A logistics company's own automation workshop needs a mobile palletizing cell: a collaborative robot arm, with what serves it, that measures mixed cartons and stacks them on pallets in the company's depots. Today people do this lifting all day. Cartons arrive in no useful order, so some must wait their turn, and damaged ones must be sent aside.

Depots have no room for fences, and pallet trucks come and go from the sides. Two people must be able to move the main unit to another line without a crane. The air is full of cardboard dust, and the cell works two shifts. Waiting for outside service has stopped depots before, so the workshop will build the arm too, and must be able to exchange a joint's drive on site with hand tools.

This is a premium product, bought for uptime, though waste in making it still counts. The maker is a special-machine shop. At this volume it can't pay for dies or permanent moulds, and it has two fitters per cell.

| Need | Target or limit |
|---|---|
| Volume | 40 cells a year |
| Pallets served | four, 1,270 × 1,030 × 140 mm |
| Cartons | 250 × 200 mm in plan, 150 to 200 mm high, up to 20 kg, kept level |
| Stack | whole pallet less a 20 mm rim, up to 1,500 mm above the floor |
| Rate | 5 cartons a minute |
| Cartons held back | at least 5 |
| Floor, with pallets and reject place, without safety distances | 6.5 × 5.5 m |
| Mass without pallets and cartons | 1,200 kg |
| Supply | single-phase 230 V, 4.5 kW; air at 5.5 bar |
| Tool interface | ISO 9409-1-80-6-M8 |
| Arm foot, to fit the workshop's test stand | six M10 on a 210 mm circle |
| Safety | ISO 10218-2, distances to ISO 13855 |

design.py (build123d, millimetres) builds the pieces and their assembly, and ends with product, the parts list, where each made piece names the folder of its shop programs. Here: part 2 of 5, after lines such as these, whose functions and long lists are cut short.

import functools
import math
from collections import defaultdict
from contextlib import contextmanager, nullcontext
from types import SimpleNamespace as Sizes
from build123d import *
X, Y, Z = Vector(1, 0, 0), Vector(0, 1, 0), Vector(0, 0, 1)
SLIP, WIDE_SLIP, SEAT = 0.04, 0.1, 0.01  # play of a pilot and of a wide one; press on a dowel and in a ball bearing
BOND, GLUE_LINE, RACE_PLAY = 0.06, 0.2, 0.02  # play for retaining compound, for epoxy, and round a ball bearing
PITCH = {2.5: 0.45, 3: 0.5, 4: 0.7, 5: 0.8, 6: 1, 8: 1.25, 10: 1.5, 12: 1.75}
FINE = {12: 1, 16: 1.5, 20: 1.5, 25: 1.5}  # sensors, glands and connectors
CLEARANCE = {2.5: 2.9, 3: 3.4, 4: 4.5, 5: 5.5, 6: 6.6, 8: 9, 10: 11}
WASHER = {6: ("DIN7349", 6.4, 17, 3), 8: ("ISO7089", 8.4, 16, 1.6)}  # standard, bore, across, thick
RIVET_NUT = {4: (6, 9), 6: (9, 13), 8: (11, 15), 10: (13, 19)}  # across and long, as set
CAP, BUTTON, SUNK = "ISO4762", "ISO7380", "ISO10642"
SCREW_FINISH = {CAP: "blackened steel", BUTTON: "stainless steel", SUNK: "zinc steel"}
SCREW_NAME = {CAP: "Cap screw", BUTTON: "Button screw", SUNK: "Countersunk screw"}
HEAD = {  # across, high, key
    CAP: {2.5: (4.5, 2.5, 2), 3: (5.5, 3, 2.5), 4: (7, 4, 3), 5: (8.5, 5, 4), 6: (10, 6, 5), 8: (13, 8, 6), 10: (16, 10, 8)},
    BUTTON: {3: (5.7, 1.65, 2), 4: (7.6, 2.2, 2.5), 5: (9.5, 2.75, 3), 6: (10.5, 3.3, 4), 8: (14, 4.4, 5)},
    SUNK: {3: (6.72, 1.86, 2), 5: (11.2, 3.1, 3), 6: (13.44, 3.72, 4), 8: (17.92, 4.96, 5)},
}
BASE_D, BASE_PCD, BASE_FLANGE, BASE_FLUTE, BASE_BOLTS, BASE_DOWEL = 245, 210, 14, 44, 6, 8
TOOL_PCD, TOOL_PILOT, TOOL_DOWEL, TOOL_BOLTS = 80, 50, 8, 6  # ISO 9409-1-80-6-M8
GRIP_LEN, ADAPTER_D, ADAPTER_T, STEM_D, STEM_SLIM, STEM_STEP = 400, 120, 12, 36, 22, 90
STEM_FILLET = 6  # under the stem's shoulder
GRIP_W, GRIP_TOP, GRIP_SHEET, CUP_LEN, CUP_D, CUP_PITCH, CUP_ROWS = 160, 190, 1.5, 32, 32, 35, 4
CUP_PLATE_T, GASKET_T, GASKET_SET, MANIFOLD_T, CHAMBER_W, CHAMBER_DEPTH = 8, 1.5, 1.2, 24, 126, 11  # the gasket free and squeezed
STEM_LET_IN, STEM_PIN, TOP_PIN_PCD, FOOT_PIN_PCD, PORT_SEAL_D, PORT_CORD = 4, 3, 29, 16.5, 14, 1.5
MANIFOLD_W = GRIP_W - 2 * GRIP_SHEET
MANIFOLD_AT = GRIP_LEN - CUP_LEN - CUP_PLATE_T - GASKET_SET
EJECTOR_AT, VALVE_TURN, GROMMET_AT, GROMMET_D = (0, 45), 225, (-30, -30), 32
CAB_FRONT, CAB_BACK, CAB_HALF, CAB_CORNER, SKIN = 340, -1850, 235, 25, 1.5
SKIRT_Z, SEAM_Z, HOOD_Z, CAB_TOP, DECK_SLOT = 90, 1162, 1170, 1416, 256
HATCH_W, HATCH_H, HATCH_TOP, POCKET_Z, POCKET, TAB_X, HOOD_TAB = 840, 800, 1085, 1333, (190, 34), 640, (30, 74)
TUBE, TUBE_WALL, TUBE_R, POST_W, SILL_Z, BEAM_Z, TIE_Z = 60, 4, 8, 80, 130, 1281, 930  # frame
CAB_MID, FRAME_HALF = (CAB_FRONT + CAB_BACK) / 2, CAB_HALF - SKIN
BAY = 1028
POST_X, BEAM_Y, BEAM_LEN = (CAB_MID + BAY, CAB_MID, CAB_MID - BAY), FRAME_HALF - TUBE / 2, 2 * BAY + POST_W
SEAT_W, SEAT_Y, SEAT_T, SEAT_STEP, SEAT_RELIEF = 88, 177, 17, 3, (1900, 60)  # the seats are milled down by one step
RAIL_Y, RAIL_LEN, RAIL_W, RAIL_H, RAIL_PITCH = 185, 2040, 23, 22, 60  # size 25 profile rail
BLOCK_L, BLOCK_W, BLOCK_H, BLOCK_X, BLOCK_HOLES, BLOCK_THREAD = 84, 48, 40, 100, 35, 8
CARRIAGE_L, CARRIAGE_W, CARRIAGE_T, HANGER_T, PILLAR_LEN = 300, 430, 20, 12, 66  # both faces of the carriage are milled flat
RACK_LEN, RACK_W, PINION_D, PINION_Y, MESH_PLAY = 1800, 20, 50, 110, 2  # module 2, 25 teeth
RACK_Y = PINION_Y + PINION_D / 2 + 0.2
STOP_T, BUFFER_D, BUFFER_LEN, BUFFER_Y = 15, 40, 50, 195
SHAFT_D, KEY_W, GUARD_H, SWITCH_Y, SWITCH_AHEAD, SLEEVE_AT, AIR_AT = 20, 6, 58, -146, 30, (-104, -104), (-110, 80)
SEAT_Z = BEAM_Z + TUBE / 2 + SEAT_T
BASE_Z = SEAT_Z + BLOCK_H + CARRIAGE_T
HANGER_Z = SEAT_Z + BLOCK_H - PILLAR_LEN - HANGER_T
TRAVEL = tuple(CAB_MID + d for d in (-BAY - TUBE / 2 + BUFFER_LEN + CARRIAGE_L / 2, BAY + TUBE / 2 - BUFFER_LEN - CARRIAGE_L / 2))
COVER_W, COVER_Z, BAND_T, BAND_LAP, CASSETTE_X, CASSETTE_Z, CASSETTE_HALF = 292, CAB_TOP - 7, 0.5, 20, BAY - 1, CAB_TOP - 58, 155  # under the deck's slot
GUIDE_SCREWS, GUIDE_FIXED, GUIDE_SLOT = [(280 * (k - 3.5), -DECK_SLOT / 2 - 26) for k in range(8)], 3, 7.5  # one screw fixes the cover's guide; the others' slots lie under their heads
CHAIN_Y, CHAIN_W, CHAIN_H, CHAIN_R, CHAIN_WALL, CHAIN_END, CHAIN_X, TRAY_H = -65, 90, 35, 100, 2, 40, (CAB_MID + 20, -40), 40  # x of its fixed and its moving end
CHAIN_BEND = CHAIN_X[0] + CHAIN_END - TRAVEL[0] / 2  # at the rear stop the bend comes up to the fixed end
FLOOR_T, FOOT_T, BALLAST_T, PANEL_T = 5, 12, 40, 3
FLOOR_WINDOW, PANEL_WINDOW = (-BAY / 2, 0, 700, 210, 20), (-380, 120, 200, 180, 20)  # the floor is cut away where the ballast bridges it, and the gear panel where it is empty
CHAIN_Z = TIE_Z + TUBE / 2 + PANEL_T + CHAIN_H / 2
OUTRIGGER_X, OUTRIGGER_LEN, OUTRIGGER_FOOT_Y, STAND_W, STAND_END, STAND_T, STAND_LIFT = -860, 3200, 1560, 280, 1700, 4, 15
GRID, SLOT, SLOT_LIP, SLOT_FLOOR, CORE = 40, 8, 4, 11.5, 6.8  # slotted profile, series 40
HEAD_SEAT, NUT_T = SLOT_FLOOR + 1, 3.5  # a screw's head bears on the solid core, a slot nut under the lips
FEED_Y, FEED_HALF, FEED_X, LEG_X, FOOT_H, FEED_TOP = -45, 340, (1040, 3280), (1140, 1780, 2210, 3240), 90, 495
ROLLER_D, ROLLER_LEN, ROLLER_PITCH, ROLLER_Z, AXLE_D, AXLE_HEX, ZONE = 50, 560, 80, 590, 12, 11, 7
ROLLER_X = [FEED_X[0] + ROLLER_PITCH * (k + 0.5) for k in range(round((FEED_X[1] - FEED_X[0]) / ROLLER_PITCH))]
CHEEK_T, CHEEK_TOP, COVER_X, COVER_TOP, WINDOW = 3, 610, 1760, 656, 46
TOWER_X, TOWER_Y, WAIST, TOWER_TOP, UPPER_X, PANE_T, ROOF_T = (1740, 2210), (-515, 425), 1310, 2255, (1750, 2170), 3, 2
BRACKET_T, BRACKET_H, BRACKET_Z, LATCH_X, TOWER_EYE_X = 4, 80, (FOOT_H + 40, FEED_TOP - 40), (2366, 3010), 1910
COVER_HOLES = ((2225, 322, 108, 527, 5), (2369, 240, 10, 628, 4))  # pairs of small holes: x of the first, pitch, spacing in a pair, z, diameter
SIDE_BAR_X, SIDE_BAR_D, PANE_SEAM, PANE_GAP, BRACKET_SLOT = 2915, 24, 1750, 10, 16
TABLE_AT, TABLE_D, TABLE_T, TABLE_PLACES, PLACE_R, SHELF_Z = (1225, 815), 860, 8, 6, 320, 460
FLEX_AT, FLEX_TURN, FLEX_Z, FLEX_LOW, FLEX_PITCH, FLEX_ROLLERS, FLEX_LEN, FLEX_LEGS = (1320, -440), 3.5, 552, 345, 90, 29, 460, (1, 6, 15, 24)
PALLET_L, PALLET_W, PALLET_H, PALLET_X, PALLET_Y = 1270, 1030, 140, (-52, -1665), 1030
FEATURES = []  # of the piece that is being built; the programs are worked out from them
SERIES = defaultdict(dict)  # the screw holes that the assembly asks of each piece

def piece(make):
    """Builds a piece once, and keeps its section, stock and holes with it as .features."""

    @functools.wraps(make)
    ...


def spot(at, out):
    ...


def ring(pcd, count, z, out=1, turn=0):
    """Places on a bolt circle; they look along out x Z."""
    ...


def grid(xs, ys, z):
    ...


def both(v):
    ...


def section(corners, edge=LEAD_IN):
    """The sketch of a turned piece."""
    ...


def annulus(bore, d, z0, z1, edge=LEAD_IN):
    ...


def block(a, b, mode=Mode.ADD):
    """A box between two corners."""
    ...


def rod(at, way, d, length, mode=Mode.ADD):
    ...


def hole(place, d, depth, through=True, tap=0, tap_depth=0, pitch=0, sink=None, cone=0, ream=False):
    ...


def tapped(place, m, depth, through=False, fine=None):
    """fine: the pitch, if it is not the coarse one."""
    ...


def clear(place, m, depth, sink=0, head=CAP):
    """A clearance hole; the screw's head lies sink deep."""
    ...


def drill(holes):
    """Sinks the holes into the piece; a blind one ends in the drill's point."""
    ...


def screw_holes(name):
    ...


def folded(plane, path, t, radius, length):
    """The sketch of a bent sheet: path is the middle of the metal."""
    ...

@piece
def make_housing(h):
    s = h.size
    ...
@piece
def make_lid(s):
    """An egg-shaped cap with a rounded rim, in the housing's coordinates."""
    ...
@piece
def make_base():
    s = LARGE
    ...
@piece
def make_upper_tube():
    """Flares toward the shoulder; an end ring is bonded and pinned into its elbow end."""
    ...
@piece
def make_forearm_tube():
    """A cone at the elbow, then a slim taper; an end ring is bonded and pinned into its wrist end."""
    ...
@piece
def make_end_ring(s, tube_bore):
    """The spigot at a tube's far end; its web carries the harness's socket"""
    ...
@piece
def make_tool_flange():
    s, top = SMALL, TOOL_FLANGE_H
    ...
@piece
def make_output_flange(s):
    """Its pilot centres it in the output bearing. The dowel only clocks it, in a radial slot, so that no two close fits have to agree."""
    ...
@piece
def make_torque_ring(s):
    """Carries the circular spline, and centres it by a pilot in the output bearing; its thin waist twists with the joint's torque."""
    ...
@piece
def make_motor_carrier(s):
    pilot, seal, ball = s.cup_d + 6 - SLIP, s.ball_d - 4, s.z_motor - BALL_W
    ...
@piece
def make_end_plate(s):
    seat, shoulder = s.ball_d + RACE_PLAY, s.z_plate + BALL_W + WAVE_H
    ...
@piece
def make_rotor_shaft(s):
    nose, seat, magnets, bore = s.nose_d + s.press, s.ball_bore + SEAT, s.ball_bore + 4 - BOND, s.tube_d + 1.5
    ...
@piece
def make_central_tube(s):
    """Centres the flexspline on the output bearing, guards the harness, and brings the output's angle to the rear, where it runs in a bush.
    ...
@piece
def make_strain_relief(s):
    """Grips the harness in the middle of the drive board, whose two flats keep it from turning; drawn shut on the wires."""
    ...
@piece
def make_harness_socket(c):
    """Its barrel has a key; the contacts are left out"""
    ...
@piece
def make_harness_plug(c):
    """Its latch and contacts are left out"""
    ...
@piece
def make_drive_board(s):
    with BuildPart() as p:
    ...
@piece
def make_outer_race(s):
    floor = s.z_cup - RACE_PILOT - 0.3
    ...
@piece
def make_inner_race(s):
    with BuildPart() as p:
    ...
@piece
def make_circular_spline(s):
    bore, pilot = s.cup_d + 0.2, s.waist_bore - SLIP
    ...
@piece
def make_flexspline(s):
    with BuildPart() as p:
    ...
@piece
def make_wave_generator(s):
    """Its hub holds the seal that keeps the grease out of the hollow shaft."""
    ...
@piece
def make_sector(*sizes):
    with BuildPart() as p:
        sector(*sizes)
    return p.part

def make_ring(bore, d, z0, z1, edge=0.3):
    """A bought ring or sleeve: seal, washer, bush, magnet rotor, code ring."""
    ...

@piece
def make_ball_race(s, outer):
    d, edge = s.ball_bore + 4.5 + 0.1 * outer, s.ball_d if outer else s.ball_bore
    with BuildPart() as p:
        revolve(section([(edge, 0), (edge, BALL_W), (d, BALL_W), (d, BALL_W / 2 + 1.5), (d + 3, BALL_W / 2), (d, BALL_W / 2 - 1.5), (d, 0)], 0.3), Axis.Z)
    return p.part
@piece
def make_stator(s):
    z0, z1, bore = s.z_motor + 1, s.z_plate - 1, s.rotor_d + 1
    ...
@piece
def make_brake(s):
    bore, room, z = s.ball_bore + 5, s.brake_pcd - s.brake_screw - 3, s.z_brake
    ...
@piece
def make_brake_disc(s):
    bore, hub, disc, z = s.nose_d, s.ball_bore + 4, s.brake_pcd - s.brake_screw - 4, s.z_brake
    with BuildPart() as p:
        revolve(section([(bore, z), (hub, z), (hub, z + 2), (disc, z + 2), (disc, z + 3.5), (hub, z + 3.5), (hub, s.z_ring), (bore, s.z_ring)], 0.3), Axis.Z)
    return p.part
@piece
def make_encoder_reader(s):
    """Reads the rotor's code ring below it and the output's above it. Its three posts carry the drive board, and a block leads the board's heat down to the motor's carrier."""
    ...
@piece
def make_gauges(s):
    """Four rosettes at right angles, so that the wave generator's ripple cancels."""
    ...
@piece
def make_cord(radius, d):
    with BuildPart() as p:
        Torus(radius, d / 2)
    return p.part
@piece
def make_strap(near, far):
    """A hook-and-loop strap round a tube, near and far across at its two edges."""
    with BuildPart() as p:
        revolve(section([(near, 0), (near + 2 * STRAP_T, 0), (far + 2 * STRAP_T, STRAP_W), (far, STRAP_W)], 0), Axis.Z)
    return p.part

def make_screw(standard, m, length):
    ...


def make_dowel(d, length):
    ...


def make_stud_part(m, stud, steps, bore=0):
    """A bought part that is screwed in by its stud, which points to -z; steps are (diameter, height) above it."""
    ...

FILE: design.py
@piece
def make_gripper_adapter():
    seat = -ADAPTER_T + STEM_LET_IN
    with BuildPart() as p:
        revolve(section([(STEM_D + SLIP, -ADAPTER_T), (ADAPTER_D, -ADAPTER_T), (ADAPTER_D, 0), (TOOL_PILOT - SLIP, 0), (TOOL_PILOT - SLIP, 6), (20, 6), (20, 0),
                         (CLEARANCE[10], 0), (CLEARANCE[10], seat), (STEM_D + SLIP, seat)]), Axis.Z)
        drill([hole(at, TOOL_DOWEL - SEAT, ADAPTER_T, ream=True) for at in ring(TOOL_PCD, 1, 0, 1, 30)])
        screw_holes("Gripper adapter")
    return p.part


@piece
def make_gripper_stem():
    top, foot = -ADAPTER_T + STEM_LET_IN, -MANIFOLD_AT + MANIFOLD_T - STEM_LET_IN
    with BuildPart() as p:
        revolve(section([(0, foot), (STEM_SLIM - SLIP, foot), (STEM_SLIM - SLIP, -STEM_STEP), (STEM_D, -STEM_STEP), (STEM_D, top), (0, top)]), Axis.Z)
        fillet(p.edges().filter_by(GeomType.CIRCLE).filter_by_position(Axis.Z, -STEM_STEP - 0.1, -STEM_STEP + 0.1).sort_by(SortBy.RADIUS)[0], STEM_FILLET)
        drill([tapped(spot((0, 0, top), Z), 10, 24), tapped(spot((0, 0, foot), -Z), 10, 24)])
        drill([hole(at, STEM_PIN + 0.1, 5.5, False) for at in ring(TOP_PIN_PCD, 2, top) + ring(FOOT_PIN_PCD, 2, foot, -1)])
    return p.part


@piece
def make_manifold():
    """Spreads the ejector's vacuum over the cups"""
    top = -MANIFOLD_AT + MANIFOLD_T
    with BuildPart() as p:
        with BuildSketch(Plane.XY.offset(-MANIFOLD_AT)):
            RectangleRounded(MANIFOLD_W, MANIFOLD_W, 4)
        extrude(amount=MANIFOLD_T)
        with BuildSketch(Plane.XY.offset(-MANIFOLD_AT)):
            RectangleRounded(CHAMBER_W, CHAMBER_W, 10)
        extrude(amount=CHAMBER_DEPTH, mode=Mode.SUBTRACT)
        rod((0, 0, top), -Z, STEM_SLIM, STEM_LET_IN, Mode.SUBTRACT)
        rod((*EJECTOR_AT, top), -Z, PORT_SEAL_D, 0.8 * PORT_CORD, Mode.SUBTRACT)
        drill([clear(spot((0, 0, top - STEM_LET_IN), Z), 10, MANIFOLD_T - CHAMBER_DEPTH - STEM_LET_IN), hole(spot((*EJECTOR_AT, top), Z), 8, MANIFOLD_T - CHAMBER_DEPTH)])
        screw_holes("Manifold")
    return p.part


@piece
def make_gasket():
    with BuildPart() as p:
        with BuildSketch():
            RectangleRounded(MANIFOLD_W, MANIFOLD_W, 4)
            RectangleRounded(CHAMBER_W, CHAMBER_W, 10, mode=Mode.SUBTRACT)
        extrude(amount=GASKET_T)
        screw_holes("Gasket")
    return p.part


@piece
def make_gripper_hood():
    half, low = (GRIP_W - GRIP_SHEET) / 2, CUP_LEN - GRIP_LEN
    with BuildPart() as p:
        extrude(folded(Plane.XZ.offset(-MANIFOLD_W / 2), [(-half, low), (-half, -GRIP_TOP), (MANIFOLD_W / 2, -GRIP_TOP)], GRIP_SHEET, GRIP_SHEET, MANIFOLD_W), MANIFOLD_W)
        with BuildSketch(Plane.XY.offset(-GRIP_TOP)):
            Circle(STEM_SLIM / 2 + 1)
            with Locations(GROMMET_AT):  # air tubes
                Circle(GROMMET_D / 2)
        extrude(amount=GRIP_SHEET, both=True, mode=Mode.SUBTRACT)
        screw_holes("Gripper hood")
    return p.part


@piece
def make_grommet():
    d, half = GROMMET_D, GRIP_SHEET / 2
    with BuildPart() as p:
        revolve(section([(d - 6, -3), (d, -3), (d + 2, -half), (d, -half), (d, half), (d + 6, half), (d + 6, 3), (d - 6, 3)]), Axis.Z)
    return p.part


# ================================================================ plates, tubes and profiles of the cell
@piece
def make_plate(name, length, width, t, radius=2, windows=()):
    """A flat cut piece about its middle; windows are (x, y, length, width, corner radius)."""
    with BuildPart() as p:
        with BuildSketch():
            RectangleRounded(length, width, radius)
            for x, y, a, b, r in windows:
                with Locations((x, y)):
                    if a == b == 2 * r:
                        Circle(r, mode=Mode.SUBTRACT)
                    elif b == 2 * r:
                        SlotOverall(a, b, mode=Mode.SUBTRACT)
                    else:
                        RectangleRounded(a, b, r, mode=Mode.SUBTRACT)
        extrude(amount=t)
        screw_holes(name)
    return p.part


@piece
def make_turntable():
    with BuildPart() as p:
        with BuildSketch():
            Circle(TABLE_D / 2)
            Circle(25, mode=Mode.SUBTRACT)
            with PolarLocations(PLACE_R, TABLE_PLACES):  # a window under each place, for the sensor
                RectangleRounded(120, 90, 15, mode=Mode.SUBTRACT)
        extrude(amount=TABLE_T)
        screw_holes("Turntable")
    return p.part


@piece
def make_box_tube(name, wide, length):
    """Steel tube along z, wide along x."""
    FEATURES[-1].stock = Sizes(section={"type": "box", "w": wide, "h": TUBE, "wall": TUBE_WALL, "r": TUBE_R}, length=length)
    with BuildPart() as p:
        with BuildSketch():
            RectangleRounded(wide, TUBE, TUBE_R)
            RectangleRounded(wide - 2 * TUBE_WALL, TUBE - 2 * TUBE_WALL, TUBE_R - TUBE_WALL, mode=Mode.SUBTRACT)
        extrude(amount=length)
        screw_holes(name)
    return p.part


def core_offsets(cells):
    return [GRID * (k - (cells - 1) / 2) for k in range(cells)]


def profile_outline(cells):
    """Slotted profile, cells x 40 along x and 40 along y."""
    slot = [(-SLOT / 2, 0), (-SLOT / 2, SLOT_LIP), (-10, SLOT_LIP), (-10, 7), (-4.5, SLOT_FLOOR), (4.5, SLOT_FLOOR), (10, 7), (10, SLOT_LIP), (SLOT / 2, SLOT_LIP), (SLOT / 2, 0)]
    points = []
    for turn, (along, deep) in enumerate(((cells, 1), (1, cells), (cells, 1), (1, cells))):
        side = [(-GRID * along / 2 + 1.5, 0), *[(c + u, v) for c in core_offsets(along) for u, v in slot], (GRID * along / 2 - 1.5, 0)]
        points += [Vector(u, v - GRID * deep / 2).rotate(Axis.Z, 90 * turn) for u, v in side]
    return [(round(q.X, 3), round(q.Y, 3)) for q in points]


@piece
def make_profile(name, cells, length):
    void = [(side * u, side * v) for side in both(1) for u, v in ((6, -15), (6, -7), (SLOT_FLOOR, -3), (SLOT_FLOOR, 3), (6, 7), (6, 15))]
    FEATURES[-1].stock = Sizes(outline=profile_outline(cells), voids=[void] * (cells - 1), cores=core_offsets(cells), length=length)
    with BuildPart() as p:
        with BuildSketch():
            Polygon(*profile_outline(cells), align=None)
            if cells > 1:
                Polygon(*void, align=None, mode=Mode.SUBTRACT)
            with Locations(*[(c, 0) for c in core_offsets(cells)]):
                Circle(CORE / 2, mode=Mode.SUBTRACT)
        extrude(amount=length)
        screw_holes(name)
    return p.part


@piece
def make_slot_nut(m):
    """A hammer nut, M6 at most: it drops into the slot, and turns under the lips."""
    with BuildPart() as p:
        with BuildSketch(Plane.XY.offset(-SLOT_LIP)):
            RectangleRounded(SLOT - 0.2, 16, 2)
        extrude(amount=-NUT_T)
        rod((0, 0, -SLOT_LIP), Z, SLOT - 0.2, SLOT_LIP - 1)
        rod((0, 0, 0), -Z, m, SLOT_FLOOR, Mode.SUBTRACT)
    return p.part


@piece
def make_tower_bracket():
    """Reaches from the back of a tower post to the infeed's frame."""
    t, gap = BRACKET_T, FEED_Y - FEED_HALF - TOWER_Y[0] - 2 * GRID
    with BuildPart() as p:
        extrude(folded(Plane.XY.offset(-BRACKET_H / 2), [(-GRID / 2, t / 2), (GRID / 2 - t / 2, t / 2), (GRID / 2 - t / 2, gap - t / 2), (1.5 * GRID, gap - t / 2)], t, t, BRACKET_H), BRACKET_H)
        screw_holes("Tower bracket")
        with BuildSketch(Plane.XZ.offset(-gap)):  # slots, to level the tower
            with Locations(*[(GRID, z) for z in both(GRID / 2)]):
                SlotOverall(BRACKET_SLOT, CLEARANCE[6] + 0.2, rotation=90)
        extrude(amount=t, mode=Mode.SUBTRACT)
    return p.part


@piece
def make_end_skin(name, height, windows=(), side=0):
    """Wraps an end of the cabinet, from the middle of its corner posts, or only one side of it; windows are (y, z, length, height)."""
    reach, half = CAB_FRONT - POST_X[0] - SKIN / 2, CAB_HALF - SKIN / 2
    near, far, seam = [(0, -half), (reach, -half)], [(reach, half), (0, half)], [(reach, side / 2)]
    with BuildPart() as p:
        extrude(folded(Plane.XY, (seam if side > 0 else near) + (seam if side < 0 else far), SKIN, CAB_CORNER - SKIN, height), height)
        for y, z, length, high in windows:
            with BuildSketch(Plane.YZ.offset(reach)):
                with Locations((y, z)):
                    SlotOverall(length, high) if length > high else Circle(high / 2)
            extrude(amount=SKIN, both=True, mode=Mode.SUBTRACT)
        screw_holes(name)
    return p.part


@piece
def make_hood_side():
    """One side of the hood with its half of the deck, about the cabinet's middle; it comes off sideways, past the arm."""
    length, wall, top = 2 * BAY - 2, SKIN / 2 - CAB_HALF, CAB_TOP - SKIN / 2
    with BuildPart() as p:
        extrude(folded(Plane.YZ.offset(-length / 2), [(wall, HOOD_Z), (wall, top), (-DECK_SLOT / 2, top)], SKIN, SKIN, length), length)
        screw_holes("Hood side")
        with BuildSketch(Plane.XY.offset(top)):
            with Locations(*[at for k, at in enumerate(GUIDE_SCREWS) if k != GUIDE_FIXED]):
                SlotOverall(GUIDE_SLOT, CLEARANCE[4] + 0.1)
        extrude(amount=SKIN, both=True, mode=Mode.SUBTRACT)
    return p.part


@piece
def make_hood_cap():
    with BuildPart() as p:
        with BuildSketch():
            RectangleRounded(2 * (CAB_FRONT - POST_X[0]), 2 * CAB_HALF, CAB_CORNER)
            split(bisect_by=Plane.YZ)
        extrude(amount=SKIN)
    return p.part


def seat_tracks(side):
    """(from, to) in y of what is milled in a seat. The rack and the master rail lie against shoulders; the other rail is lined up by the carriage."""
    rail = RAIL_Y - SEAT_Y - RAIL_W / 2
    return [(-SEAT_W / 2, RACK_Y + RACK_W - SEAT_Y), (rail, rail + RAIL_W + 2)] if side > 0 else [(-rail - RAIL_W - 1, 1 - rail)]


@piece
def make_seat(name, side):
    """Milled after welding, both seats in one set-up of the frame"""
    with BuildPart() as p:
        with BuildSketch():
            RectangleRounded(BEAM_LEN - 20, SEAT_W, 2)
            if side < 0:  # with no rack to carry, it keeps its width only at the limit switches
                with Locations((0, SEAT_W / 2)):
                    RectangleRounded(*SEAT_RELIEF, 10, mode=Mode.SUBTRACT)
        extrude(amount=SEAT_T + SEAT_STEP)
        for a, b in seat_tracks(side):
            block((-BEAM_LEN, a, SEAT_T), (BEAM_LEN, b, SEAT_T + SEAT_STEP), Mode.SUBTRACT)
        screw_holes(name)
    return p.part


@piece
def make_stop_plate():
    """Stands across an end of the frame; its two ears carry the buffers, and the cover's cassette between them"""
    foot, wide, neck, notch, top = BEAM_Y - TUBE / 2 - 10, BUFFER_Y + BUFFER_D / 2 + 5, TUBE / 2 + 10, CASSETTE_Z - 2 - BEAM_Z, BASE_Z + 12 - BEAM_Z
    half = [(foot, -TUBE / 2), (foot, neck), (wide, neck), (wide, top), (CASSETTE_HALF + 2, top), (CASSETTE_HALF + 2, notch)]
    with BuildPart() as p:
        with BuildSketch() as outline:
            Polygon(*half, *[(-u, v) for u, v in half[::-1]], align=None)
            fillet(outline.vertices(), 3)
        extrude(amount=STOP_T)
        screw_holes("Stop plate")
    return p.part


@piece
def make_chain_tray():
    length, half, t = BAY + 40, CHAIN_W / 2 + 10, PANEL_T
    with BuildPart() as p:
        extrude(folded(Plane.YZ.offset(-length / 2), [(-half, TRAY_H), (-half, t / 2), (half, t / 2), (half, TRAY_H)], t, t, length), length)
        screw_holes("Chain tray")
    return p.part


@piece
def make_chain_bracket():
    """Hangs under the carriage, and pulls the drag chain"""
    t, x = BRACKET_T, CHAIN_X[1] + CHAIN_END
    low, high = CHAIN_Z + 2 * CHAIN_R + CHAIN_H / 2 + t / 2, BASE_Z - CARRIAGE_T - t / 2
    with BuildPart() as p:
        extrude(folded(Plane.XZ.offset(-CHAIN_Y - CHAIN_W / 2), [(CHAIN_X[1], low), (x, low), (x, high), (x + CHAIN_END, high)], t, t, CHAIN_W), CHAIN_W)
        screw_holes("Chain bracket")
    return p.part


@piece
def make_drag_chain():
    """A closed chain, between its two end brackets. Its links are drawn as one"""
    middle, ends = CHAIN_Z + CHAIN_R, [x + CHAIN_END for x in CHAIN_X]
    with BuildPart() as p:
        for wall, mode in ((0, Mode.ADD), (CHAIN_WALL, Mode.SUBTRACT)):
            radii = [CHAIN_R + d for d in both(CHAIN_H / 2 - wall)]
            with BuildSketch(Plane.XZ.offset(-CHAIN_Y)):
                with BuildLine():
                    ThreePointArc((CHAIN_BEND, middle - radii[0]), (CHAIN_BEND + radii[0], middle), (CHAIN_BEND, middle + radii[0]))
                    ThreePointArc((CHAIN_BEND, middle - radii[1]), (CHAIN_BEND + radii[1], middle), (CHAIN_BEND, middle + radii[1]))
                    for x, k in zip(ends, both(1)):
                        Polyline((CHAIN_BEND, middle + k * radii[0]), *[(x, middle + k * r) for r in radii], (CHAIN_BEND, middle + k * radii[1]))
                make_face()
            extrude(amount=CHAIN_W / 2 - wall, both=True, mode=mode)
    return p.part


@piece
def make_pinion_guard():
    """Stands on the motor's hanger, open only toward the rack"""
    outer, roof = PINION_D + 20, 4
    with BuildPart() as p:
        with BuildSketch():
            Circle(outer / 2)
        extrude(amount=GUARD_H)
        block((-17, -52, 0), (17, -30, 5))
        rod((0, 0, 0), Z, outer - 10, GUARD_H - roof, Mode.SUBTRACT)
        block((-outer, PINION_D / 2 - 4, 0), (outer, outer, GUARD_H - roof), Mode.SUBTRACT)
        block((-outer, PINION_D / 2 + 4, 0), (outer, outer, GUARD_H), Mode.SUBTRACT)
        screw_holes("Pinion guard")
    return p.part


@piece
def make_scanner_stand():
    top, sole = SILL_Z - TUBE / 2 + STAND_T / 2, STAND_LIFT + STAND_T / 2
    with BuildPart() as p:
        extrude(folded(Plane.YZ.offset(-STAND_W / 2), [(240, top), (STAND_T / 2, top), (STAND_T / 2, sole), (45, sole)], STAND_T, STAND_T, STAND_W), STAND_W)
        screw_holes("Scanner stand")
    return p.part


@piece
def make_cheek():
    """Carries the roller axles; about the infeed's middle, on the near side."""
    length, web, foot = FEED_X[1] - FEED_X[0], -ROLLER_LEN / 2 - 4 - CHEEK_T / 2, FEED_TOP + CHEEK_T / 2
    with BuildPart() as p:
        extrude(folded(Plane.YZ.offset(-length / 2), [(-FEED_HALF, foot), (web, foot), (web, CHEEK_TOP)], CHEEK_T, CHEEK_T, length), length)
        with BuildSketch(Plane.XZ.offset(-web)):
            with Locations(*[(x - sum(FEED_X) / 2, ROLLER_Z) for x in ROLLER_X]):
                RegularPolygon(AXLE_HEX / 2 + 0.15, 6, major_radius=False)
        extrude(amount=CHEEK_T, both=True, mode=Mode.SUBTRACT)
        screw_holes("Cheek")
    return p.part


@piece
def make_cheek_cover():
    """Guides the cartons and hides the cables, with a window at each axle."""
    length, web, foot, top = FEED_X[1] - COVER_X, -FEED_HALF + 37, FEED_TOP + CHEEK_T + SKIN / 2, COVER_TOP - SKIN / 2
    with BuildPart() as p:
        extrude(folded(Plane.YZ.offset(-length / 2), [(-FEED_HALF, foot), (web, foot), (web, top), (web + 30, top)], SKIN, SKIN, length), length)
        with BuildSketch(Plane.XZ.offset(-web)):
            with Locations(*[(x - COVER_X - length / 2, ROLLER_Z) for x in ROLLER_X if x > COVER_X]):
                RectangleRounded(WINDOW, WINDOW, 2)
            for first, pitch, apart, z, d in COVER_HOLES:
                with Locations(*[(x + dx - COVER_X - length / 2, z) for x in range(first, FEED_X[1], pitch) for dx in both(apart / 2)]):
                    Circle(d / 2)
        extrude(amount=SKIN, both=True, mode=Mode.SUBTRACT)
        screw_holes("Cheek cover")
    return p.part


@piece
def make_pillar():
    with BuildPart() as p:
        revolve(annulus(0, 20, 0, PILLAR_LEN), Axis.Z)
        screw_holes("Pillar")
    return p.part


# ================================================================ bought units of the cell
@piece
def make_unit(name, boxes, rods=(), hollows=(), bores=(), edge=0):
    """The outside of a bought unit: boxes are pairs of corners, rods are (start, way, diameter, length); hollows and bores are the same, taken away."""
    with BuildPart() as p:
        for a, b in boxes:
            block(a, b)
        if edge:
            fillet(p.edges().filter_by(Axis.Z), edge)
        for r in rods:
            rod(*r)
        for a, b in hollows:
            block(a, b, Mode.SUBTRACT)
        for r in bores:
            rod(*r, Mode.SUBTRACT)
        screw_holes(name)
    return p.part


@piece
def make_pinion():
    """Drawn to its pitch circle"""
    with BuildPart() as p:
        revolve(annulus(SHAFT_D + 0.02, PINION_D, 1, RACK_W), Axis.Z)
        block((-KEY_W / 2 - 0.01, 0, 0), (KEY_W / 2 + 0.01, SHAFT_D / 2 + 2.8, RACK_W), Mode.SUBTRACT)
    return p.part


@piece
def make_hand_pocket():
    (length, high), deep = POCKET, 18
    with BuildPart() as p:
        with BuildSketch():
            SlotOverall(length + 36, high + 12)
        extrude(amount=2)
        with BuildSketch():
            SlotOverall(length - 0.6, high - 0.6)
        extrude(amount=-deep)
        with BuildSketch(Plane.XY.offset(2)):
            SlotOverall(length - 5, high - 5)
        extrude(amount=-deep, mode=Mode.SUBTRACT)
        screw_holes("Hand pocket")
    return p.part


@piece
def make_pendant():
    """A screen between two rounded grips."""
    length, width, high = PENDANT
    with BuildPart() as p:
        with BuildSketch():
            RectangleRounded(length, width, 25)
        extrude(amount=high - 10)
        fillet(p.edges().group_by(Axis.Z)[-1], 14)
        with BuildSketch(Plane.XY.offset(high - 10)):
            with Locations((-15, 0)):
                RectangleRounded(length - 90, width - 36, 4)
        extrude(amount=-2, mode=Mode.SUBTRACT)
        rod((length / 2 - 36, 0, high - 10), Z, 30, 10)
        for at in MAGNET_AT:
            rod(at, Z, MAGNET_D + GLUE_LINE, MAGNET_T, Mode.SUBTRACT)
    return p.part


@piece
def make_weld_stud():
    with BuildPart() as p:
        revolve(section([(0, 0), (32, 0), (32, 4), (6, 4), (6, 16), (0, 16)], 0), Axis.Z)
    return p.part


@piece
def make_seam_trim():
    with BuildPart() as p:
        with BuildSketch():
            RectangleRounded(CAB_FRONT - CAB_BACK + 2, 2 * CAB_HALF + 2, CAB_CORNER + 1)
            RectangleRounded(CAB_FRONT - CAB_BACK - 2 * SKIN, 2 * FRAME_HALF, CAB_CORNER - SKIN, mode=Mode.SUBTRACT)
        extrude(amount=HOOD_Z - SEAM_Z)
    return p.part


BELT_D, BELT_Y, GROOVE_D = 4, (235, 260), 42  # round belts between the rollers


@piece
def make_roller(length, grooves=()):
    corners = [(AXLE_D + 0.1, -length / 2), (ROLLER_D, -length / 2)]
    for z in grooves:
        corners += [(ROLLER_D, z - BELT_D), (GROOVE_D, z - BELT_D / 2), (GROOVE_D, z + BELT_D / 2), (ROLLER_D, z + BELT_D)]
    with BuildPart() as p:
        revolve(section(corners + [(ROLLER_D, length / 2), (AXLE_D + 0.1, length / 2)], 2), Axis.Z)
    return p.part


@piece
def make_roller_axle():
    """Its hexagon ends hold it against turning; one springs in, so that the roller lifts out."""
    half, shoulder = ROLLER_LEN / 2 + 14, ROLLER_LEN / 2 + 3.5
    half_section = [(0, shoulder), (18, shoulder), (18, ROLLER_LEN / 2 + 0.2), (AXLE_D, ROLLER_LEN / 2 + 0.2)]
    with BuildPart() as p:
        revolve(section(half_section + [(d, -z) for d, z in half_section[::-1]], 0), Axis.Z)
        for way in both(1):
            with BuildSketch(Plane.XY.offset(way * shoulder)):
                RegularPolygon(AXLE_HEX / 2, 6, major_radius=False)
            extrude(amount=way * (half - shoulder))
    return p.part


@piece
def make_round_belt():
    with BuildPart() as p:
        with BuildSketch(Plane.XY.offset(-BELT_D / 2)):
            SlotCenterToCenter(ROLLER_PITCH, GROOVE_D + 2 * BELT_D)
            SlotCenterToCenter(ROLLER_PITCH, GROOVE_D, mode=Mode.SUBTRACT)
        extrude(amount=BELT_D)
        chamfer(p.edges().filter_by(Plane.XY), 1)
    return p.part


@piece
def make_scissors():
    """Frame of the expanding conveyor: crossed links on each side, axles and legs, running toward -y."""
    link, t, side, mid = 20, 3, FLEX_LEN / 2 + 4, (FLEX_Z + FLEX_LOW) / 2
    length, lean = math.hypot(FLEX_PITCH, FLEX_Z - FLEX_LOW), math.degrees(math.atan2(FLEX_Z - FLEX_LOW, FLEX_PITCH))
    crossings, outer = [(-FLEX_PITCH * (k + 0.5), mid) for k in range(FLEX_ROLLERS - 1)], side + 2 * t
    with BuildPart() as p:
        for x, turn in ((side, lean), (side + t, -lean), (-side - t, lean), (-outer, -lean)):
            with BuildSketch(Plane.YZ.offset(x)):
                with Locations(*crossings):
                    SlotCenterToCenter(length, link, rotation=turn)
        extrude(amount=t)
        with BuildSketch(Plane.YZ):
            with Locations(*[(-FLEX_PITCH * k, FLEX_Z) for k in range(FLEX_ROLLERS)]):
                Circle(AXLE_D / 2)
        extrude(amount=outer + 4, both=True)
        for x in (outer, -outer - 3):  # rivet heads
            with BuildSketch(Plane.YZ.offset(x)):
                with Locations(*crossings, *[(-FLEX_PITCH * k, FLEX_LOW) for k in range(1, FLEX_ROLLERS - 1)]):
                    Circle(6)
        extrude(amount=3)
        legs = []
        for k in FLEX_LEGS:
            y = -FLEX_PITCH * k
            legs.append(Solid.make_box(2 * outer + 2, 20, 30, Plane((-outer - 1, y - 10, 225))))
            for x in both(outer + 17):
                legs += [Solid.make_box(36, 36, 305, Plane((x - 18, y - 18, 215))), Solid.make_cylinder(12, 100, Plane((x, y, 120))), Solid.make_cylinder(30, 20, Plane((x, y, 106))),
                         *[Solid.make_box(3, 50, 72, Plane((x + u, y - 35, 38))) for u in (-18, 15)], Solid.make_cylinder(5, 34, Plane((x - 17, y - 20, 50), z_dir=X))]
                legs += [Solid.make_box(30, 70, 4, Plane((x - 15, y - 90, 104))),  # brake pedal
                         *[Solid.make_cylinder(7, 42, Plane((x - 21, y, z), z_dir=X)) for z in (FLEX_LOW, 500)]]  # bolts
        add(legs)
    return p.part


@piece
def make_pallet():
    with BuildPart() as p:
        with BuildSketch():
            RectangleRounded(PALLET_L, PALLET_W, 25)
        extrude(amount=PALLET_H)
        for plane, across in ((Plane.XZ, PALLET_L), (Plane.YZ, PALLET_W)):  # fork openings
            with BuildSketch(plane):
                with Locations(*[(u, PALLET_H / 2 - 5) for u in both(across / 5)]):
                    RectangleRounded(across / 4, 90, 10)
            extrude(amount=PALLET_L, both=True, mode=Mode.SUBTRACT)
    return p.part


CARTON_GAP = 6


def carton_cells(layer):
    """(x0, x1, y0, y1) of the cartons of one layer: four columns of four cartons and two of five, the numbers changing places from layer to layer."""
    width, cells = (PALLET_L - 20) / 6, []
    for column in range(6):
        rows = 4 if (column < 4) == (layer % 2 == 0) else 5
        x, step = width * (column - 3), (PALLET_W - 10) / rows
        cells += [(x, x + width, step * (k - rows / 2), step * (k + 1 - rows / 2)) for k in range(rows)]
    return cells


@piece
def make_load(high, layers, columns, taken=()):
    """A stack of cartons as one block: whole layers, and a last one of so many columns, less the cartons taken."""
    half, cartons = CARTON_GAP / 2, []
    for layer in range(layers + 1):
        for k, (x0, x1, y0, y1) in enumerate(carton_cells(layer)):
            outside = max(-x0, x1) > PALLET_L / 2 - 20 or max(-y0, y1) > PALLET_W / 2 - 20
            if layer == layers and (x1 > (PALLET_L - 20) * (columns / 6 - 0.5) + 1 or k in taken) or layer < layers - 1 and not outside:
                continue
            cartons.append(Solid.make_box(x1 - x0 - CARTON_GAP, y1 - y0 - CARTON_GAP, high - (half if layer < layers - 1 else 0), Plane((x0 + half, y0 + half, layer * high))))
    with BuildPart() as p:
        block((25 - PALLET_L / 2, 25 - PALLET_W / 2, 0), (PALLET_L / 2 - 25, PALLET_W / 2 - 25, layers * high - 15))
        add(cartons)
    return p.part


@piece
def make_carton(length, width, high):
    with BuildPart() as p:
        Box(length, width, high, align=(Align.CENTER, Align.CENTER, Align.MIN))
        chamfer(p.edges(), 2)
    return p.part

# ================================================================ putting it together
KINDS, PLACES, AT = {}, defaultdict(list), {}
BODIES, JOINS, STEPS = defaultdict(list, frame=[]), [], [[]]
JOINTS, DRIVES, COUPLES, STOPS, CABLES, BESIDE, SLINGS, BARS = [], [], [], [], [], [], [], {}
GRAPHITE, PALE_BLUE, WHITE, CREAM, BLACK = "#54575b paint", "#8fb2d2 paint", "#deded8 paint", "#dcd8cb paint", "black paint"
ALU, CAST, MILD, SHEET, PROFILE = "aluminium 6061-T6", "aluminium A356", "mild steel S235", "steel DC01", "aluminium 6063-T6"


def made(name, shape, material, finish, **more):
    """shape: the piece's function and its sizes."""
    KINDS[name] = (shape, {"folder": name.lower().replace(" ", "_"), "material": material, "finish": finish, **more})
    return name


def bought(name, shape, what, finish, grams=None, **more):
    KINDS[name] = (shape, {"bought": what, "finish": finish, **({"grams": grams} if grams else {}), **more})
    return name


def sizes_of(name):
    return KINDS[name][0][1:]


def shape_of(name):
    return KINDS[name][0][0](*sizes_of(name))


def xyz(v):
    return [round(c, 4) for c in Vector(v)]


def point(frame, *at):
    return (frame * Pos(*at)).position


def heading(frame, way=Z):
    return point(frame, *way) - frame.position


def fit(name, at, body="frame"):
    """One more copy of a piece."""
    PLACES[name].append(at)
    copy = f"{name}-{len(PLACES[name])}"
    AT[copy] = at
    BODIES[body].append(copy)
    return copy


def step(copies, way=None, travel=0, **how):
    STEPS[-1].append({"put": list(copies), **({"from": xyz(way), "travel": travel} if way else {}), **how})


def put(name, at, way, travel, body="frame", **joins):
    """Fits a copy in a step of its own; joins such as weld=[copies] name what it is joined to."""
    copy = fit(name, at, body)
    step([copy], way, travel)
    JOINS.extend([copy, other, how] for how, others in joins.items() for other in others)
    return copy


@contextmanager
def aside(name, way=None, travel=0, path=()):
    """What is put within is built aside, and then brought in as one: from a way, or by the moves of a path."""
    STEPS.append([])
    yield
    steps = STEPS.pop()
    STEPS[-1].append({"group": name, "steps": steps})
    step(["@" + name], way, travel, **({"path": [xyz(move) for move in path]} if path else {}))


def thread(male, m, z0, z1, fine=None):
    return {"male": male, "d": m, "pitch": fine or PITCH[m], "from": [0, 0, z0], "to": [0, 0, z1]}


def screws(places, standard, m, length, body="frame", past=None, sealed=False, sink=0):
    """past: the move that brings them before their holes, where they cannot come straight. sealed: with an O-ring in a groove under the head."""
    size, shape = f"M{m}x{length}", (make_screw, standard, m, length)
    if sealed:
        name = bought(f"Sealing screw {size}", shape, f"sealing screw {size}, O-ring under the head", "stainless steel", threads=[thread(True, m, 0, -length)])
    else:
        name = bought(f"{SCREW_NAME[standard]} {size}", shape, f"{standard} {size}", SCREW_FINISH[standard])
    ways = defaultdict(list)
    for at in places:
        ways[tuple(xyz(heading(at)))].append(fit(name, at, body))
    for way, copies in ways.items():
        out = length + max(HEAD[standard][m][1], sink)
        step(copies, path=[xyz(Vector(way) * (out + 12)), xyz(past)]) if past else step(copies, way, out)


def ask(copy, h):
    """Notes a hole, given in the cell's coordinates, for the piece of that copy."""
    place = AT[copy].inverse() * spot(h.at, h.along)
    h.at, h.along = Vector(xyz(place.position)), Vector(xyz(heading(place)))
    middle = h.at + h.along * h.depth / 2
    SERIES[copy.rpartition("-")[0]].setdefault((*(round(c, 1) + 0.0 for c in (h.at if h.cone or h.sink else middle)), h.d), h)


def step_of(copy, lists=STEPS):
    """The list of steps in which a copy is put, and its place in that list."""
    for steps in lists:
        for k, s in enumerate(steps):
            if found := (steps, k) if copy in s.get("put", ()) else step_of(copy, [s.get("steps", ())]):
                return found


def set_nuts(steps, into, under):
    """Puts steps in the order before the copy under which their nuts lie, or else last among the steps of the copy that takes them."""
    order, _ = step_of(into)
    k = next((k for k, s in enumerate(order) if under and step_of(under, [[s]])), len(order))
    order[k:k] = steps


def rivet_nuts(places, m, into, wall, under=None):
    """Threads for a wall that is thinner than the screw. Their rim and bulge are left out"""
    d, length = RIVET_NUT[m]
    name = bought(f"Rivet nut M{m}", (make_ring, m, d, -length, 0), f"knurled rivet nut M{m}, flush", "zinc steel", threads=[thread(False, m, 0, -length)])
    nuts = [fit(name, at) for at in places]
    for nut, at in zip(nuts, places):
        ask(into, hole(at, d, wall))
        JOINS.append([nut, into, "crimp"])
    set_nuts([{"put": nuts, "from": xyz(heading(places[0])), "travel": length + 2}], into, under)


def slot_nuts(places, m, into, under):
    name = bought(f"Slot nut M{m}", (make_slot_nut, m), f"hammer nut M{m} for slot {SLOT}", "zinc steel", threads=[thread(False, m, -1, -SLOT_LIP - NUT_T)])
    set_nuts([{"put": [fit(name, on(at.position, heading(BARS[into].at), heading(at)))], "from": xyz(heading(at)), "travel": SLOT_FLOOR,
               "turn": {"at": xyz(at.position), "axis": xyz(heading(at)), "angle": 90}} for at in places], into, under)


def bolt(spots, way, screw, layers, into, wall=None, skip=0, sink=0, body="frame", past=None, washer=False, play=0, thread_len=None, slot=False):
    """Screws at spots on the outer face, through layers of (copy, thickness), into a copy that is tapped skip further on: through a wall, or blind.

    play widens the holes, for setting; slot: into nuts in a profile's slot.
    """
    (standard, m, length), spots, depth = screw, [Vector(at) for at in spots], 0
    for copy, t in layers:
        for at in spots:
            h = clear(spot(at - way * depth, way), m, t) if depth else clear(spot(at, way), m, t, sink, standard)
            h.d += play
            ask(copy, h)
        depth += t
    if washer:
        kind, bore, d, t = WASHER[m]
        step([fit(bought(f"Washer M{m}", (make_ring, bore, d, 0, t, 0), f"{kind} M{m}", "zinc steel"), spot(at, way), body) for at in spots], way, 5)
        sink = -t
    mouths = [spot(at - way * (depth + skip), way) for at in spots]
    if slot:
        slot_nuts(mouths, m, into, layers[-1][0])
    elif wall and wall < m:
        rivet_nuts(mouths, m, into, wall, layers[-1][0])
    else:
        for at in mouths:
            ask(into, tapped(at, m, wall or thread_len or length + sink - depth - skip + 1.5, bool(wall)))
    screws([spot(at - way * sink, way) for at in spots], standard, m, length, body, past, sink=sink)


def dowel_pin(d, length):
    return bought(f"Dowel {d}x{length}", (make_dowel, d, length), f"ISO2338 {d}x{length}", "steel")


def dowel(d, length, at, into, through=None, body="frame"):
    """Presses a dowel half its length into a copy; at looks out of the face."""
    ask(into, hole(at, d - SEAT, through or length / 2 + 0.5, bool(through), ream=True))
    return put(dowel_pin(d, length), at * Pos(0, 0, -length / 2), heading(at), length, body, press=[into])


def bolt_to_profile(spots, way, standard, m, layers, into, sink=0):
    """The stock length that passes through the slot nut, and stops short of the slot's floor."""
    length = max(n for n in (12, 16, 20, 25, 40, 60, 65) if n + sink - sum(t for _, t in layers) <= SLOT_FLOOR - 1)
    bolt(spots, way, (standard, m, length), layers, into, sink=sink, slot=True)


def stud(name, at, way, into, wall=None, body="frame", fine=False):
    """Screws a bought part into a copy by its own stud."""
    _, m, length, *_ = KINDS[name][0]
    pitch = FINE[m] if fine else None
    KINDS[name][1]["threads"] = [thread(True, m, 0, -length, pitch)]
    if wall and wall < m and not fine:
        rivet_nuts([spot(at, way)], m, into, wall)
    elif into:
        ask(into, tapped(spot(at, way), m, wall or length + 2, bool(wall), pitch))
    return put(name, spot(at, way), way, length + 2, body)


def plate(name, material, finish, *sizes):
    return made(name, (make_plate, name, *sizes), material, finish)


def unit(name, what, finish, grams, *shape, **more):
    return bought(name, (make_unit, name, *shape), what, finish, grams, **more)


def on(at, x_dir, z_dir):
    return Location(Plane(origin=at, x_dir=x_dir, z_dir=z_dir))


def hinge(name, base, moves, frame, limits=None):
    JOINTS.append({"name": name, "type": "hinge", "on": base, "moves": moves, "at": xyz(frame.position), "axis": xyz(heading(frame)), **({"range": list(limits)} if limits else {})})


def slide(name, base, moves, at, way, limits, low, high):
    JOINTS.append({"name": name, "type": "slide", "on": base, "moves": moves, "at": xyz(at), "axis": xyz(way), "range": list(limits)})
    STOPS.extend({"joint": name, "at": end, "between": list(pair)} for end, pair in zip(limits, (low, high)))


def drive(joint, by, rated, peak, speed, brake=False):
    DRIVES.append({"joint": joint, "by": list(by), "rated": rated, "peak": peak, "speed": speed, "brake": brake})


def hang(name, what, finish, grams, size, at, carrier, wall, body="frame", m=4, length=8, lug=12, travel=20, buttons=()):
    """A bought box with two lugs, screwed on a plate or along a profile's slot; it stands out along the z of its place. buttons: (x, diameter, height)."""
    w, d, h = size
    unit(name, what, finish, grams, (((-w / 2, -d / 2, 0), (w / 2, d / 2, h)), ((-w / 2 - 2 * lug, -min(d / 2, lug), 0), (w / 2 + 2 * lug, min(d / 2, lug), 2))),
         tuple(((x, 0, h), Z, across, high) for x, across, high in buttons))
    copy = put(name, at, heading(at), travel, body)
    bolt([point(at, x, 0, 2) for x in both(w / 2 + lug)], heading(at), (CAP, m, 12 if carrier in BARS else length), [(copy, 2)], carrier, wall, body=body, slot=carrier in BARS)
    return copy


# ---------------------------------------------------------------- cabinet
FRAME_EARTH = Vector(-680, 0, SILL_Z + TUBE / 2 + FLOOR_T)


def earth_stud(at, way, on_copy):
    name = bought("Welded earth stud", (make_weld_stud,), "weld-on earthing boss 32 with stud M6, nut and toothed washer", "zinc steel", 30, material=MILD)
    put(name, spot(at, way), way, 20, weld=[on_copy])


def weld_frame():
    """The cabinet's frame of box tube"""
    tube = lambda name, wide, length: made(name, (make_box_tube, name, wide, length), MILD, WHITE)
    start, inner, top = CAB_MID - BEAM_LEN / 2, BEAM_Y - TUBE / 2, BEAM_Z + TUBE / 2
    f = Sizes(posts={}, sills={}, beams={}, seats={}, feet=[])
    tube("Sill", TUBE, BEAM_LEN), tube("Top beam", TUBE, BEAM_LEN), tube("Cross tube", TUBE, 2 * inner), tube("Chain tie", TUBE, 2 * inner), tube("Post", POST_W, BEAM_Z - SILL_Z - TUBE)
    f.sills = {side: put("Sill", on((start, side * BEAM_Y, SILL_Z), Y, X), Z, 100) for side in both(1)}
    low = [put("Cross tube", on((x, -inner, SILL_Z), X, Y), Z, 100, weld=f.sills.values()) for x in POST_X]
    plate("Foot plate", MILD, WHITE, 100, TUBE - 2 * TUBE_R, FOOT_T)
    f.feet = [put("Foot plate", Pos(x, side * BEAM_Y, SILL_Z - TUBE / 2 - FOOT_T), -Z, 20, weld=[f.sills[side]]) for x in (POST_X[0] - 60, POST_X[2] + 60) for side in both(1)]
    f.floor = put(plate("Floor plate", MILD, WHITE, 2 * BAY + 20, 2 * inner - 30, FLOOR_T, 2, (FLOOR_WINDOW,)), Pos(CAB_MID, 0, SILL_Z + TUBE / 2), Z, 50, weld=low)
    for side in both(1):
        for x in POST_X:
            f.posts[x, side] = put("Post", Pos(x, side * BEAM_Y, SILL_Z + TUBE / 2), Z, 100, weld=[f.sills[side]])
        f.beams[side] = put("Top beam", on((start, side * BEAM_Y, BEAM_Z), Y, X), Z, 100, weld=[f.posts[x, side] for x in POST_X])
    f.ties = [put("Chain tie", on((x, -inner, TIE_Z), X, Y), X, 100, weld=[f.posts[x, side] for side in both(1)]) for x in POST_X[:2]]
    earth_stud(FRAME_EARTH, Z, f.floor)
    f.ends = {end: put("Cross tube", on((POST_X[1 - end], -inner, BEAM_Z), X, Y), Z, 100, weld=f.beams.values()) for end in both(1)}
    for side, name in ((-1, "Rail seat"), (1, "Rack seat")):
        f.seats[side] = put(made(name, (make_seat, name, side), MILD, WHITE), Pos(CAB_MID, side * SEAT_Y, top), Z, 50, weld=[f.beams[side]])
    return f


def fit_travel(f):
    """Rails, rack and carriage"""
    gearing, servo = "rack and pinion set, module 2, 25 teeth", "servo gearmotor 230 V 750 W, 10:1 planetary, with brake and absolute encoder"
    unit("Rail", "profile rail size 25", "steel", 6500, (((-RAIL_LEN / 2, -RAIL_W / 2, 0), (RAIL_LEN / 2, RAIL_W / 2, RAIL_H)),), (), tuple(((-RAIL_LEN / 2, y, 12), (RAIL_LEN / 2, y + 3, 16)) for y in (-RAIL_W / 2, RAIL_W / 2 - 3)))
    play = RAIL_W / 2 + 0.05
    unit("Rail block", "ball runner block size 25, with wipers", "steel", 510, (((-BLOCK_L / 2, -BLOCK_W / 2, 5.5), (BLOCK_L / 2, BLOCK_W / 2, BLOCK_H)),), (),
         (((-BLOCK_L, -play, 0), (BLOCK_L, play, 12.05)), ((-BLOCK_L, 3 - play - 0.1, 12), (BLOCK_L, play - 3 + 0.1, 16)), ((-BLOCK_L, -play, 15.95), (BLOCK_L, play, RAIL_H + 0.05))))
    blocks = []
    for side in both(1):
        rail, holes = put("Rail", Pos(CAB_MID, side * RAIL_Y, SEAT_Z), Z, 50), RAIL_LEN // RAIL_PITCH
        bolt(grid([CAB_MID + RAIL_PITCH * (k - (holes - 1) / 2) for k in range(holes)], [side * RAIL_Y], SEAT_Z + RAIL_H), Z, (CAP, 6, 25), [(rail, RAIL_H)], f.seats[side], SEAT_T, sink=7)
        blocks += [put("Rail block", Pos(x, side * RAIL_Y, SEAT_Z), X, CAB_MID + RAIL_LEN / 2 + BLOCK_L - x, "carriage") for x in both(BLOCK_X)]
    rack = put(unit("Rack", gearing, "blackened steel", 5000, (((-RACK_LEN / 2, 0, 0), (RACK_LEN / 2, RACK_W, RACK_W)),)), Pos(CAB_MID, RACK_Y, SEAT_Z), Z, 50)
    bolt(grid([CAB_MID + 240 * (k - 3.5) for k in range(8)], [RACK_Y + RACK_W / 2], SEAT_Z + RACK_W), Z, (CAP, 6, 25), [(rack, RACK_W)], f.seats[1], SEAT_T, sink=7)
    with aside("carriage plate", Z, 100):
        carriage = put(plate("Carriage", ALU, "black anodised aluminium", CARRIAGE_L, CARRIAGE_W, CARRIAGE_T, 12), Pos(0, 0, SEAT_Z + BLOCK_H), Z, 50, "carriage")
        bought("Arm socket", (make_stud_part, 25, CARRIAGE_T, ((34, 30),)), "circular connector M25, two poles of 48 V 70 A, and data", "nickel", 130)
        stud("Arm socket", (0, 0, BASE_Z - CARRIAGE_T), -Z, carriage, CARRIAGE_T, "carriage", True)
        bought("Sleeve elbow", (make_stud_part, 20, CARRIAGE_T, ((40, 64),)), "elbow fitting M20 for a 32 sleeve, with a push-in passage for tube 8", "black plastic", 45)
        stud("Sleeve elbow", (*SLEEVE_AT, BASE_Z), Z, carriage, CARRIAGE_T, "carriage", True)
        bought("Air elbow", (make_stud_part, 12, CARRIAGE_T, ((16, 42),)), "push-in bulkhead elbow M12 for tube 8", "nickel", 25)
        stud("Air elbow", (*AIR_AT, BASE_Z), Z, carriage, CARRIAGE_T, "carriage", True)
    for copy in blocks:
        bolt([point(AT[copy], *at) for at in grid(both(BLOCK_HOLES / 2), both(BLOCK_HOLES / 2), BLOCK_H + CARRIAGE_T)], Z, (CAP, 6, 30), [(carriage, CARRIAGE_T)], copy, body="carriage", washer=True, thread_len=BLOCK_THREAD)
    pillars, top = grid(both(55), (PINION_Y - 50, PINION_Y + 5), HANGER_Z), HANGER_Z + HANGER_T
    STEPS.append([])
    hanger = put(plate("Motor hanger", ALU, "aluminium", 140, 116, HANGER_T, 8, ((0, 10, 60.4, 60.4, 30.2),)), Pos(0, PINION_Y - 10, HANGER_Z), Z, 20, "carriage")
    case = fit(unit("Travel motor", servo, "black paint", 5600, (((-45, -45, -20), (45, 45, 0)), ((-40, -40, -250), (40, 40, -100))), (((0, 0, -100), Z, 80, 80), ((0, 0, 0), Z, 60, 3)), (),
                    (((0, 0, -30), Z, SHAFT_D + 5.1, 40),)), Pos(0, PINION_Y, HANGER_Z), "carriage")
    shoulder, end = SEAT_Z + 1 - HANGER_Z, SEAT_Z + RACK_W - HANGER_Z
    shaft = fit(unit("Travel motor shaft", servo, "steel", 280, (((-KEY_W / 2, 0, shoulder + 1), (KEY_W / 2, SHAFT_D / 2 + 2.5, end - 2)),),
                     (((0, 0, -30), Z, SHAFT_D + 5, shoulder + 30), ((0, 0, shoulder), Z, SHAFT_D, end - shoulder - 0.5))), AT[case], "pinion")
    step([case, shaft], -Z, 70)
    bolt(grid(both(30), (PINION_Y - 30, PINION_Y + 30), top), Z, (CAP, 6, 25), [(hanger, HANGER_T)], case, body="carriage")
    pinion = put(bought("Pinion", (make_pinion,), gearing, "blackened steel", 250), Pos(0, PINION_Y, SEAT_Z), Z, 30, "pinion")
    retainer = put(bought("Shaft washer", (make_ring, CLEARANCE[6], 28, 0, 3), "shaft end washer 6.6x28x3", "steel", 14), Pos(0, PINION_Y, SEAT_Z + RACK_W), Z, 10, "pinion")
    bolt([point(AT[retainer], 0, 0, 3)], Z, (BUTTON, 6, 16), [(retainer, 3)], shaft, skip=0.5, body="pinion")
    guard = put(made("Pinion guard", (make_pinion_guard,), "PA12", "white plastic"), Pos(0, PINION_Y, top), Z, GUARD_H + 5, "carriage")
    bolt([point(AT[guard], x, -44, 5) for x in both(9)], Z, (CAP, 4, 12), [(guard, 5)], hanger, HANGER_T, body="carriage")
    made("Pillar", (make_pillar,), ALU, "aluminium")
    posts = [put("Pillar", Pos(x, y, top), Z, 20, "carriage") for x, y, _ in pillars]
    for copy, at in zip(posts, pillars):  # the hanger slides in its wide holes to set the pinion's backlash, and is then clamped
        bolt([at], -Z, (CAP, 8, 30), [(hanger, HANGER_T)], copy, body="carriage", washer=True, play=MESH_PLAY)
    steps = STEPS.pop()
    STEPS[-1] += [{"group": "travel drive", "steps": steps}, {"put": ["@travel drive"], "path": [[0, -10, 0], [0, 0, -150], [0, -525, 0]]}]
    for copy, (x, y, _) in zip(posts, pillars):
        bolt([(x, y, BASE_Z)], Z, (SUNK, 8, 40), [(carriage, CARRIAGE_T)], copy, body="carriage")
    bought("Buffer", (make_stud_part, 10, STOP_T, ((BUFFER_D, BUFFER_LEN),)), f"rubber buffer {BUFFER_D} x {BUFFER_LEN} with M10 stud", "black rubber", 100)
    bought("Limit switch", (make_stud_part, 12, 30, ((17, 4), (12, BLOCK_H - SEAT_STEP - 2))), "inductive limit switch M12, 24 V, 4 mm range on any metal, with lock nut", "nickel", 30)
    buffers, f.stops = {}, {}
    for end, limit in zip(both(1), TRAVEL):  # the carriage's edge comes over a switch before it meets the buffers
        x, way = POST_X[1 - end] + end * TUBE / 2, X * end
        with aside(f"stop {len(f.stops) + 1}", way, 70):
            f.stops[end] = put(made("Stop plate", (make_stop_plate,), MILD, WHITE), on((x, 0, BEAM_Z), Z.cross(way), way), way, 20)
            buffers[end] = [stud("Buffer", (x, y, BASE_Z - CARRIAGE_T / 2), -way, f.stops[end], STOP_T) for y in both(BUFFER_Y)]
        bolt(grid([x + end * STOP_T], (-135, -45, 45, 135), BEAM_Z + 12), way, (CAP, 8, 30), [(f.stops[end], STOP_T)], f.ends[end], TUBE_WALL)
        stud("Limit switch", (limit + end * (CARRIAGE_L / 2 - SWITCH_AHEAD), SWITCH_Y, SEAT_Z + SEAT_STEP), Z, f.seats[-1], SEAT_T + SEAT_STEP, fine=True)
    slide("travel", "frame", "carriage", (0, 0, BASE_Z), X, TRAVEL, (carriage, buffers[-1][0]), (carriage, buffers[1][0]))
    hinge("pinion", "carriage", "pinion", AT[pinion])
    COUPLES.append({"follows": "pinion", "drive": "travel", "ratio": round(360 / math.pi / PINION_D, 4), "between": [pinion, rack], "unit": True})
    drive("travel", (case, shaft), 850, 2500, 500, True)  # 2.4 N m x 10 x 0.9 on a pinion of 25 radius
    return carriage


def fit_drag_chain(f, carriage):
    """Guides and clamps the cables and tubes of the carriage; it lies in a trough at every place of the travel"""
    floor, top, rows, wall = TIE_Z + TUBE / 2, CHAIN_Z + 2 * CHAIN_R + CHAIN_H / 2, (CHAIN_Y - 28, CHAIN_Y + 28), 6
    step([bracket := fit(made("Chain bracket", (make_chain_bracket,), MILD, BLACK), Location(), "carriage")], path=[[0, 0, -140], [0, -400, 0]])
    bolt(grid([CHAIN_X[1] + CHAIN_END + 24], rows, BASE_Z - CARRIAGE_T - BRACKET_T), -Z, (CAP, 6, 16), [(bracket, BRACKET_T)], carriage, body="carriage", past=Z * -130)
    what = f"closed drag chain {CHAIN_W} x {CHAIN_H}, radius {CHAIN_R}, with end brackets and cable clamps"
    unit("Chain end", what, "black plastic", 35, (((0, -CHAIN_W / 2, 0), (CHAIN_END, CHAIN_W / 2, CHAIN_H)),), (),
         (((0, CHAIN_WALL - CHAIN_W / 2, wall), (CHAIN_END, CHAIN_W / 2 - CHAIN_WALL, CHAIN_H - CHAIN_WALL)),), material="PA6")
    with aside("chain in its tray", path=[X * 60, Z * 10, X * 1200]):
        tray = put(made("Chain tray", (make_chain_tray,), "galvanised steel DX51D", "zinc steel"), Pos(CAB_MID + BAY / 2, CHAIN_Y, floor), Z, 20)
        chain = fit(bought("Drag chain", (make_drag_chain,), what, "black plastic", 800, material="PA6"), Location())
        ends = fit("Chain end", Pos(CHAIN_X[0], CHAIN_Y, floor + PANEL_T)), fit("Chain end", on((CHAIN_X[1], CHAIN_Y, top), X, -Z), "carriage")
        step([chain, *ends], Z, TRAY_H + 10)
        JOINS.extend([chain, end, "snap"] for end in ends)
        bolt(grid([CHAIN_X[0] + CHAIN_END / 2], rows, floor), -Z, (BUTTON, 5, 8), [(tray, PANEL_T)], ends[0], wall)
    for tie in f.ties:
        bolt(grid([AT[tie].position.X], rows, floor + PANEL_T), Z, (BUTTON, 4, 8), [(tray, PANEL_T)], tie, TUBE_WALL)
    bolt(grid([CHAIN_X[1] + CHAIN_END / 2], rows, top + BRACKET_T), Z, (CAP, 5, 10), [(bracket, BRACKET_T)], ends[1], wall, body="carriage")
    SLINGS.append([chain, "frame", "carriage"])


def fit_slot_cover(f, carriage):
    """A plate round the arm's base and two roll-up bands shut the deck's slot at every place of the travel; their edges run in guides under the deck"""
    what, z = f"roll-up cover {COVER_W} x 1900, coated fabric band on a spring roller in its cassette", COVER_Z - BAND_T
    deep, lug, spots = 54, BAY + TUBE / 2 - CASSETTE_X, {end: grid([end * (CARRIAGE_L - BAND_LAP) / 2], (-110, 0, 110), COVER_Z + SKIN) for end in both(1)}
    unit("Cover cassette", what, "aluminium", 1100, (((0, -CASSETTE_HALF, 0), (deep, CASSETTE_HALF, deep)), ((lug - 3, -CASSETTE_HALF - 17, 8), (lug, CASSETTE_HALF + 17, 38))))
    bought("Cover spacer", (make_ring, CLEARANCE[4], 10, BASE_Z, z), f"spacer sleeve 4.5x10x{z - BASE_Z:g}", "aluminium")
    spacers, bands = [fit("Cover spacer", Pos(x, y, 0), "carriage") for end in both(1) for x, y, _ in spots[end]], {}
    step(spacers, Z, 10)
    for end, name in ((-1, "Rear band"), (1, "Front band")):
        at = Pos(CAB_MID + end * CASSETTE_X, 0, CASSETTE_Z) * Rot(0, 0, 90 - 90 * end)
        cassette = put("Cover cassette", at, Z, 70)
        bolt([point(at, lug - 3, y, 30) for y in both(CASSETTE_HALF + 10)], X * -end, (CAP, 4, 12), [(cassette, 3)], f.stops[end])
        reach = (((end * (CARRIAGE_L / 2 - BAND_LAP), -COVER_W / 2, z), (at.position.X, COVER_W / 2, COVER_Z)),)
        step([band := fit(unit(name, what, "#3a3a3c fabric", None, reach, material="fabric"), Location())], in_place="wound")
        SLINGS.append([band, "frame", "carriage"])
        bands[end] = band
    ports = ((0, 0, BASE_D + 2), (*SLEEVE_AT, 41), (*AIR_AT, 17))
    cover = put(plate("Carriage cover", SHEET, GRAPHITE, CARRIAGE_L, COVER_W, SKIN, 4, tuple((x, y, d, d, d / 2) for x, y, d in ports)), Pos(0, 0, COVER_Z), Z, 60, "carriage")
    for end in both(1):
        bolt(spots[end], Z, (BUTTON, 4, 35), [(cover, SKIN), (bands[end], BAND_T)], carriage, skip=z - BASE_Z, body="carriage")


PANEL_AT = on((CAB_MID - BAY / 2, BEAM_Y - TUBE / 2, 590), X, -Y)
GEAR = {  # on the panel: what, grams, size, place
    "Breaker unit": ("20 A breaker, two safety contactors for the axis drive, and a fuse for each load, 230 V", 1200, (140, 100, 90), (340, -170)),
    "Power supply": ("power supply 230 V to 24 V 40 A, with electronic fuses of 8 A for the vision computer, 6 A for the safety circuit and 25 A for the line", 1900, (125, 125, 130), (340, 150)),
    "Axis drive": ("servo drive 230 V 750 W with safe torque off and brake output", 1800, (110, 190, 160), (130, 150)),
    "Safety controller": ("safety and logic controller 24 V with restart interlock and network switch", 900, (200, 110, 120), (-140, 150)),
    "Vision computer": ("fanless vision computer 24 V 120 W", 3500, (260, 190, 90), (-260, -150)),
    "Air unit": ("air filter and regulator, 5.5 bar, with three outlets ahead of its dump valve and one behind", 1100, (150, 180, 75), (60, -150)),
}
EARTH_AT, GLAND_Y = (220, -200), 100
CONTROLLER_AT, CONTROLLER = Pos(-330, 0, SILL_Z + TUBE / 2 + FLOOR_T), (460, 254, 449)
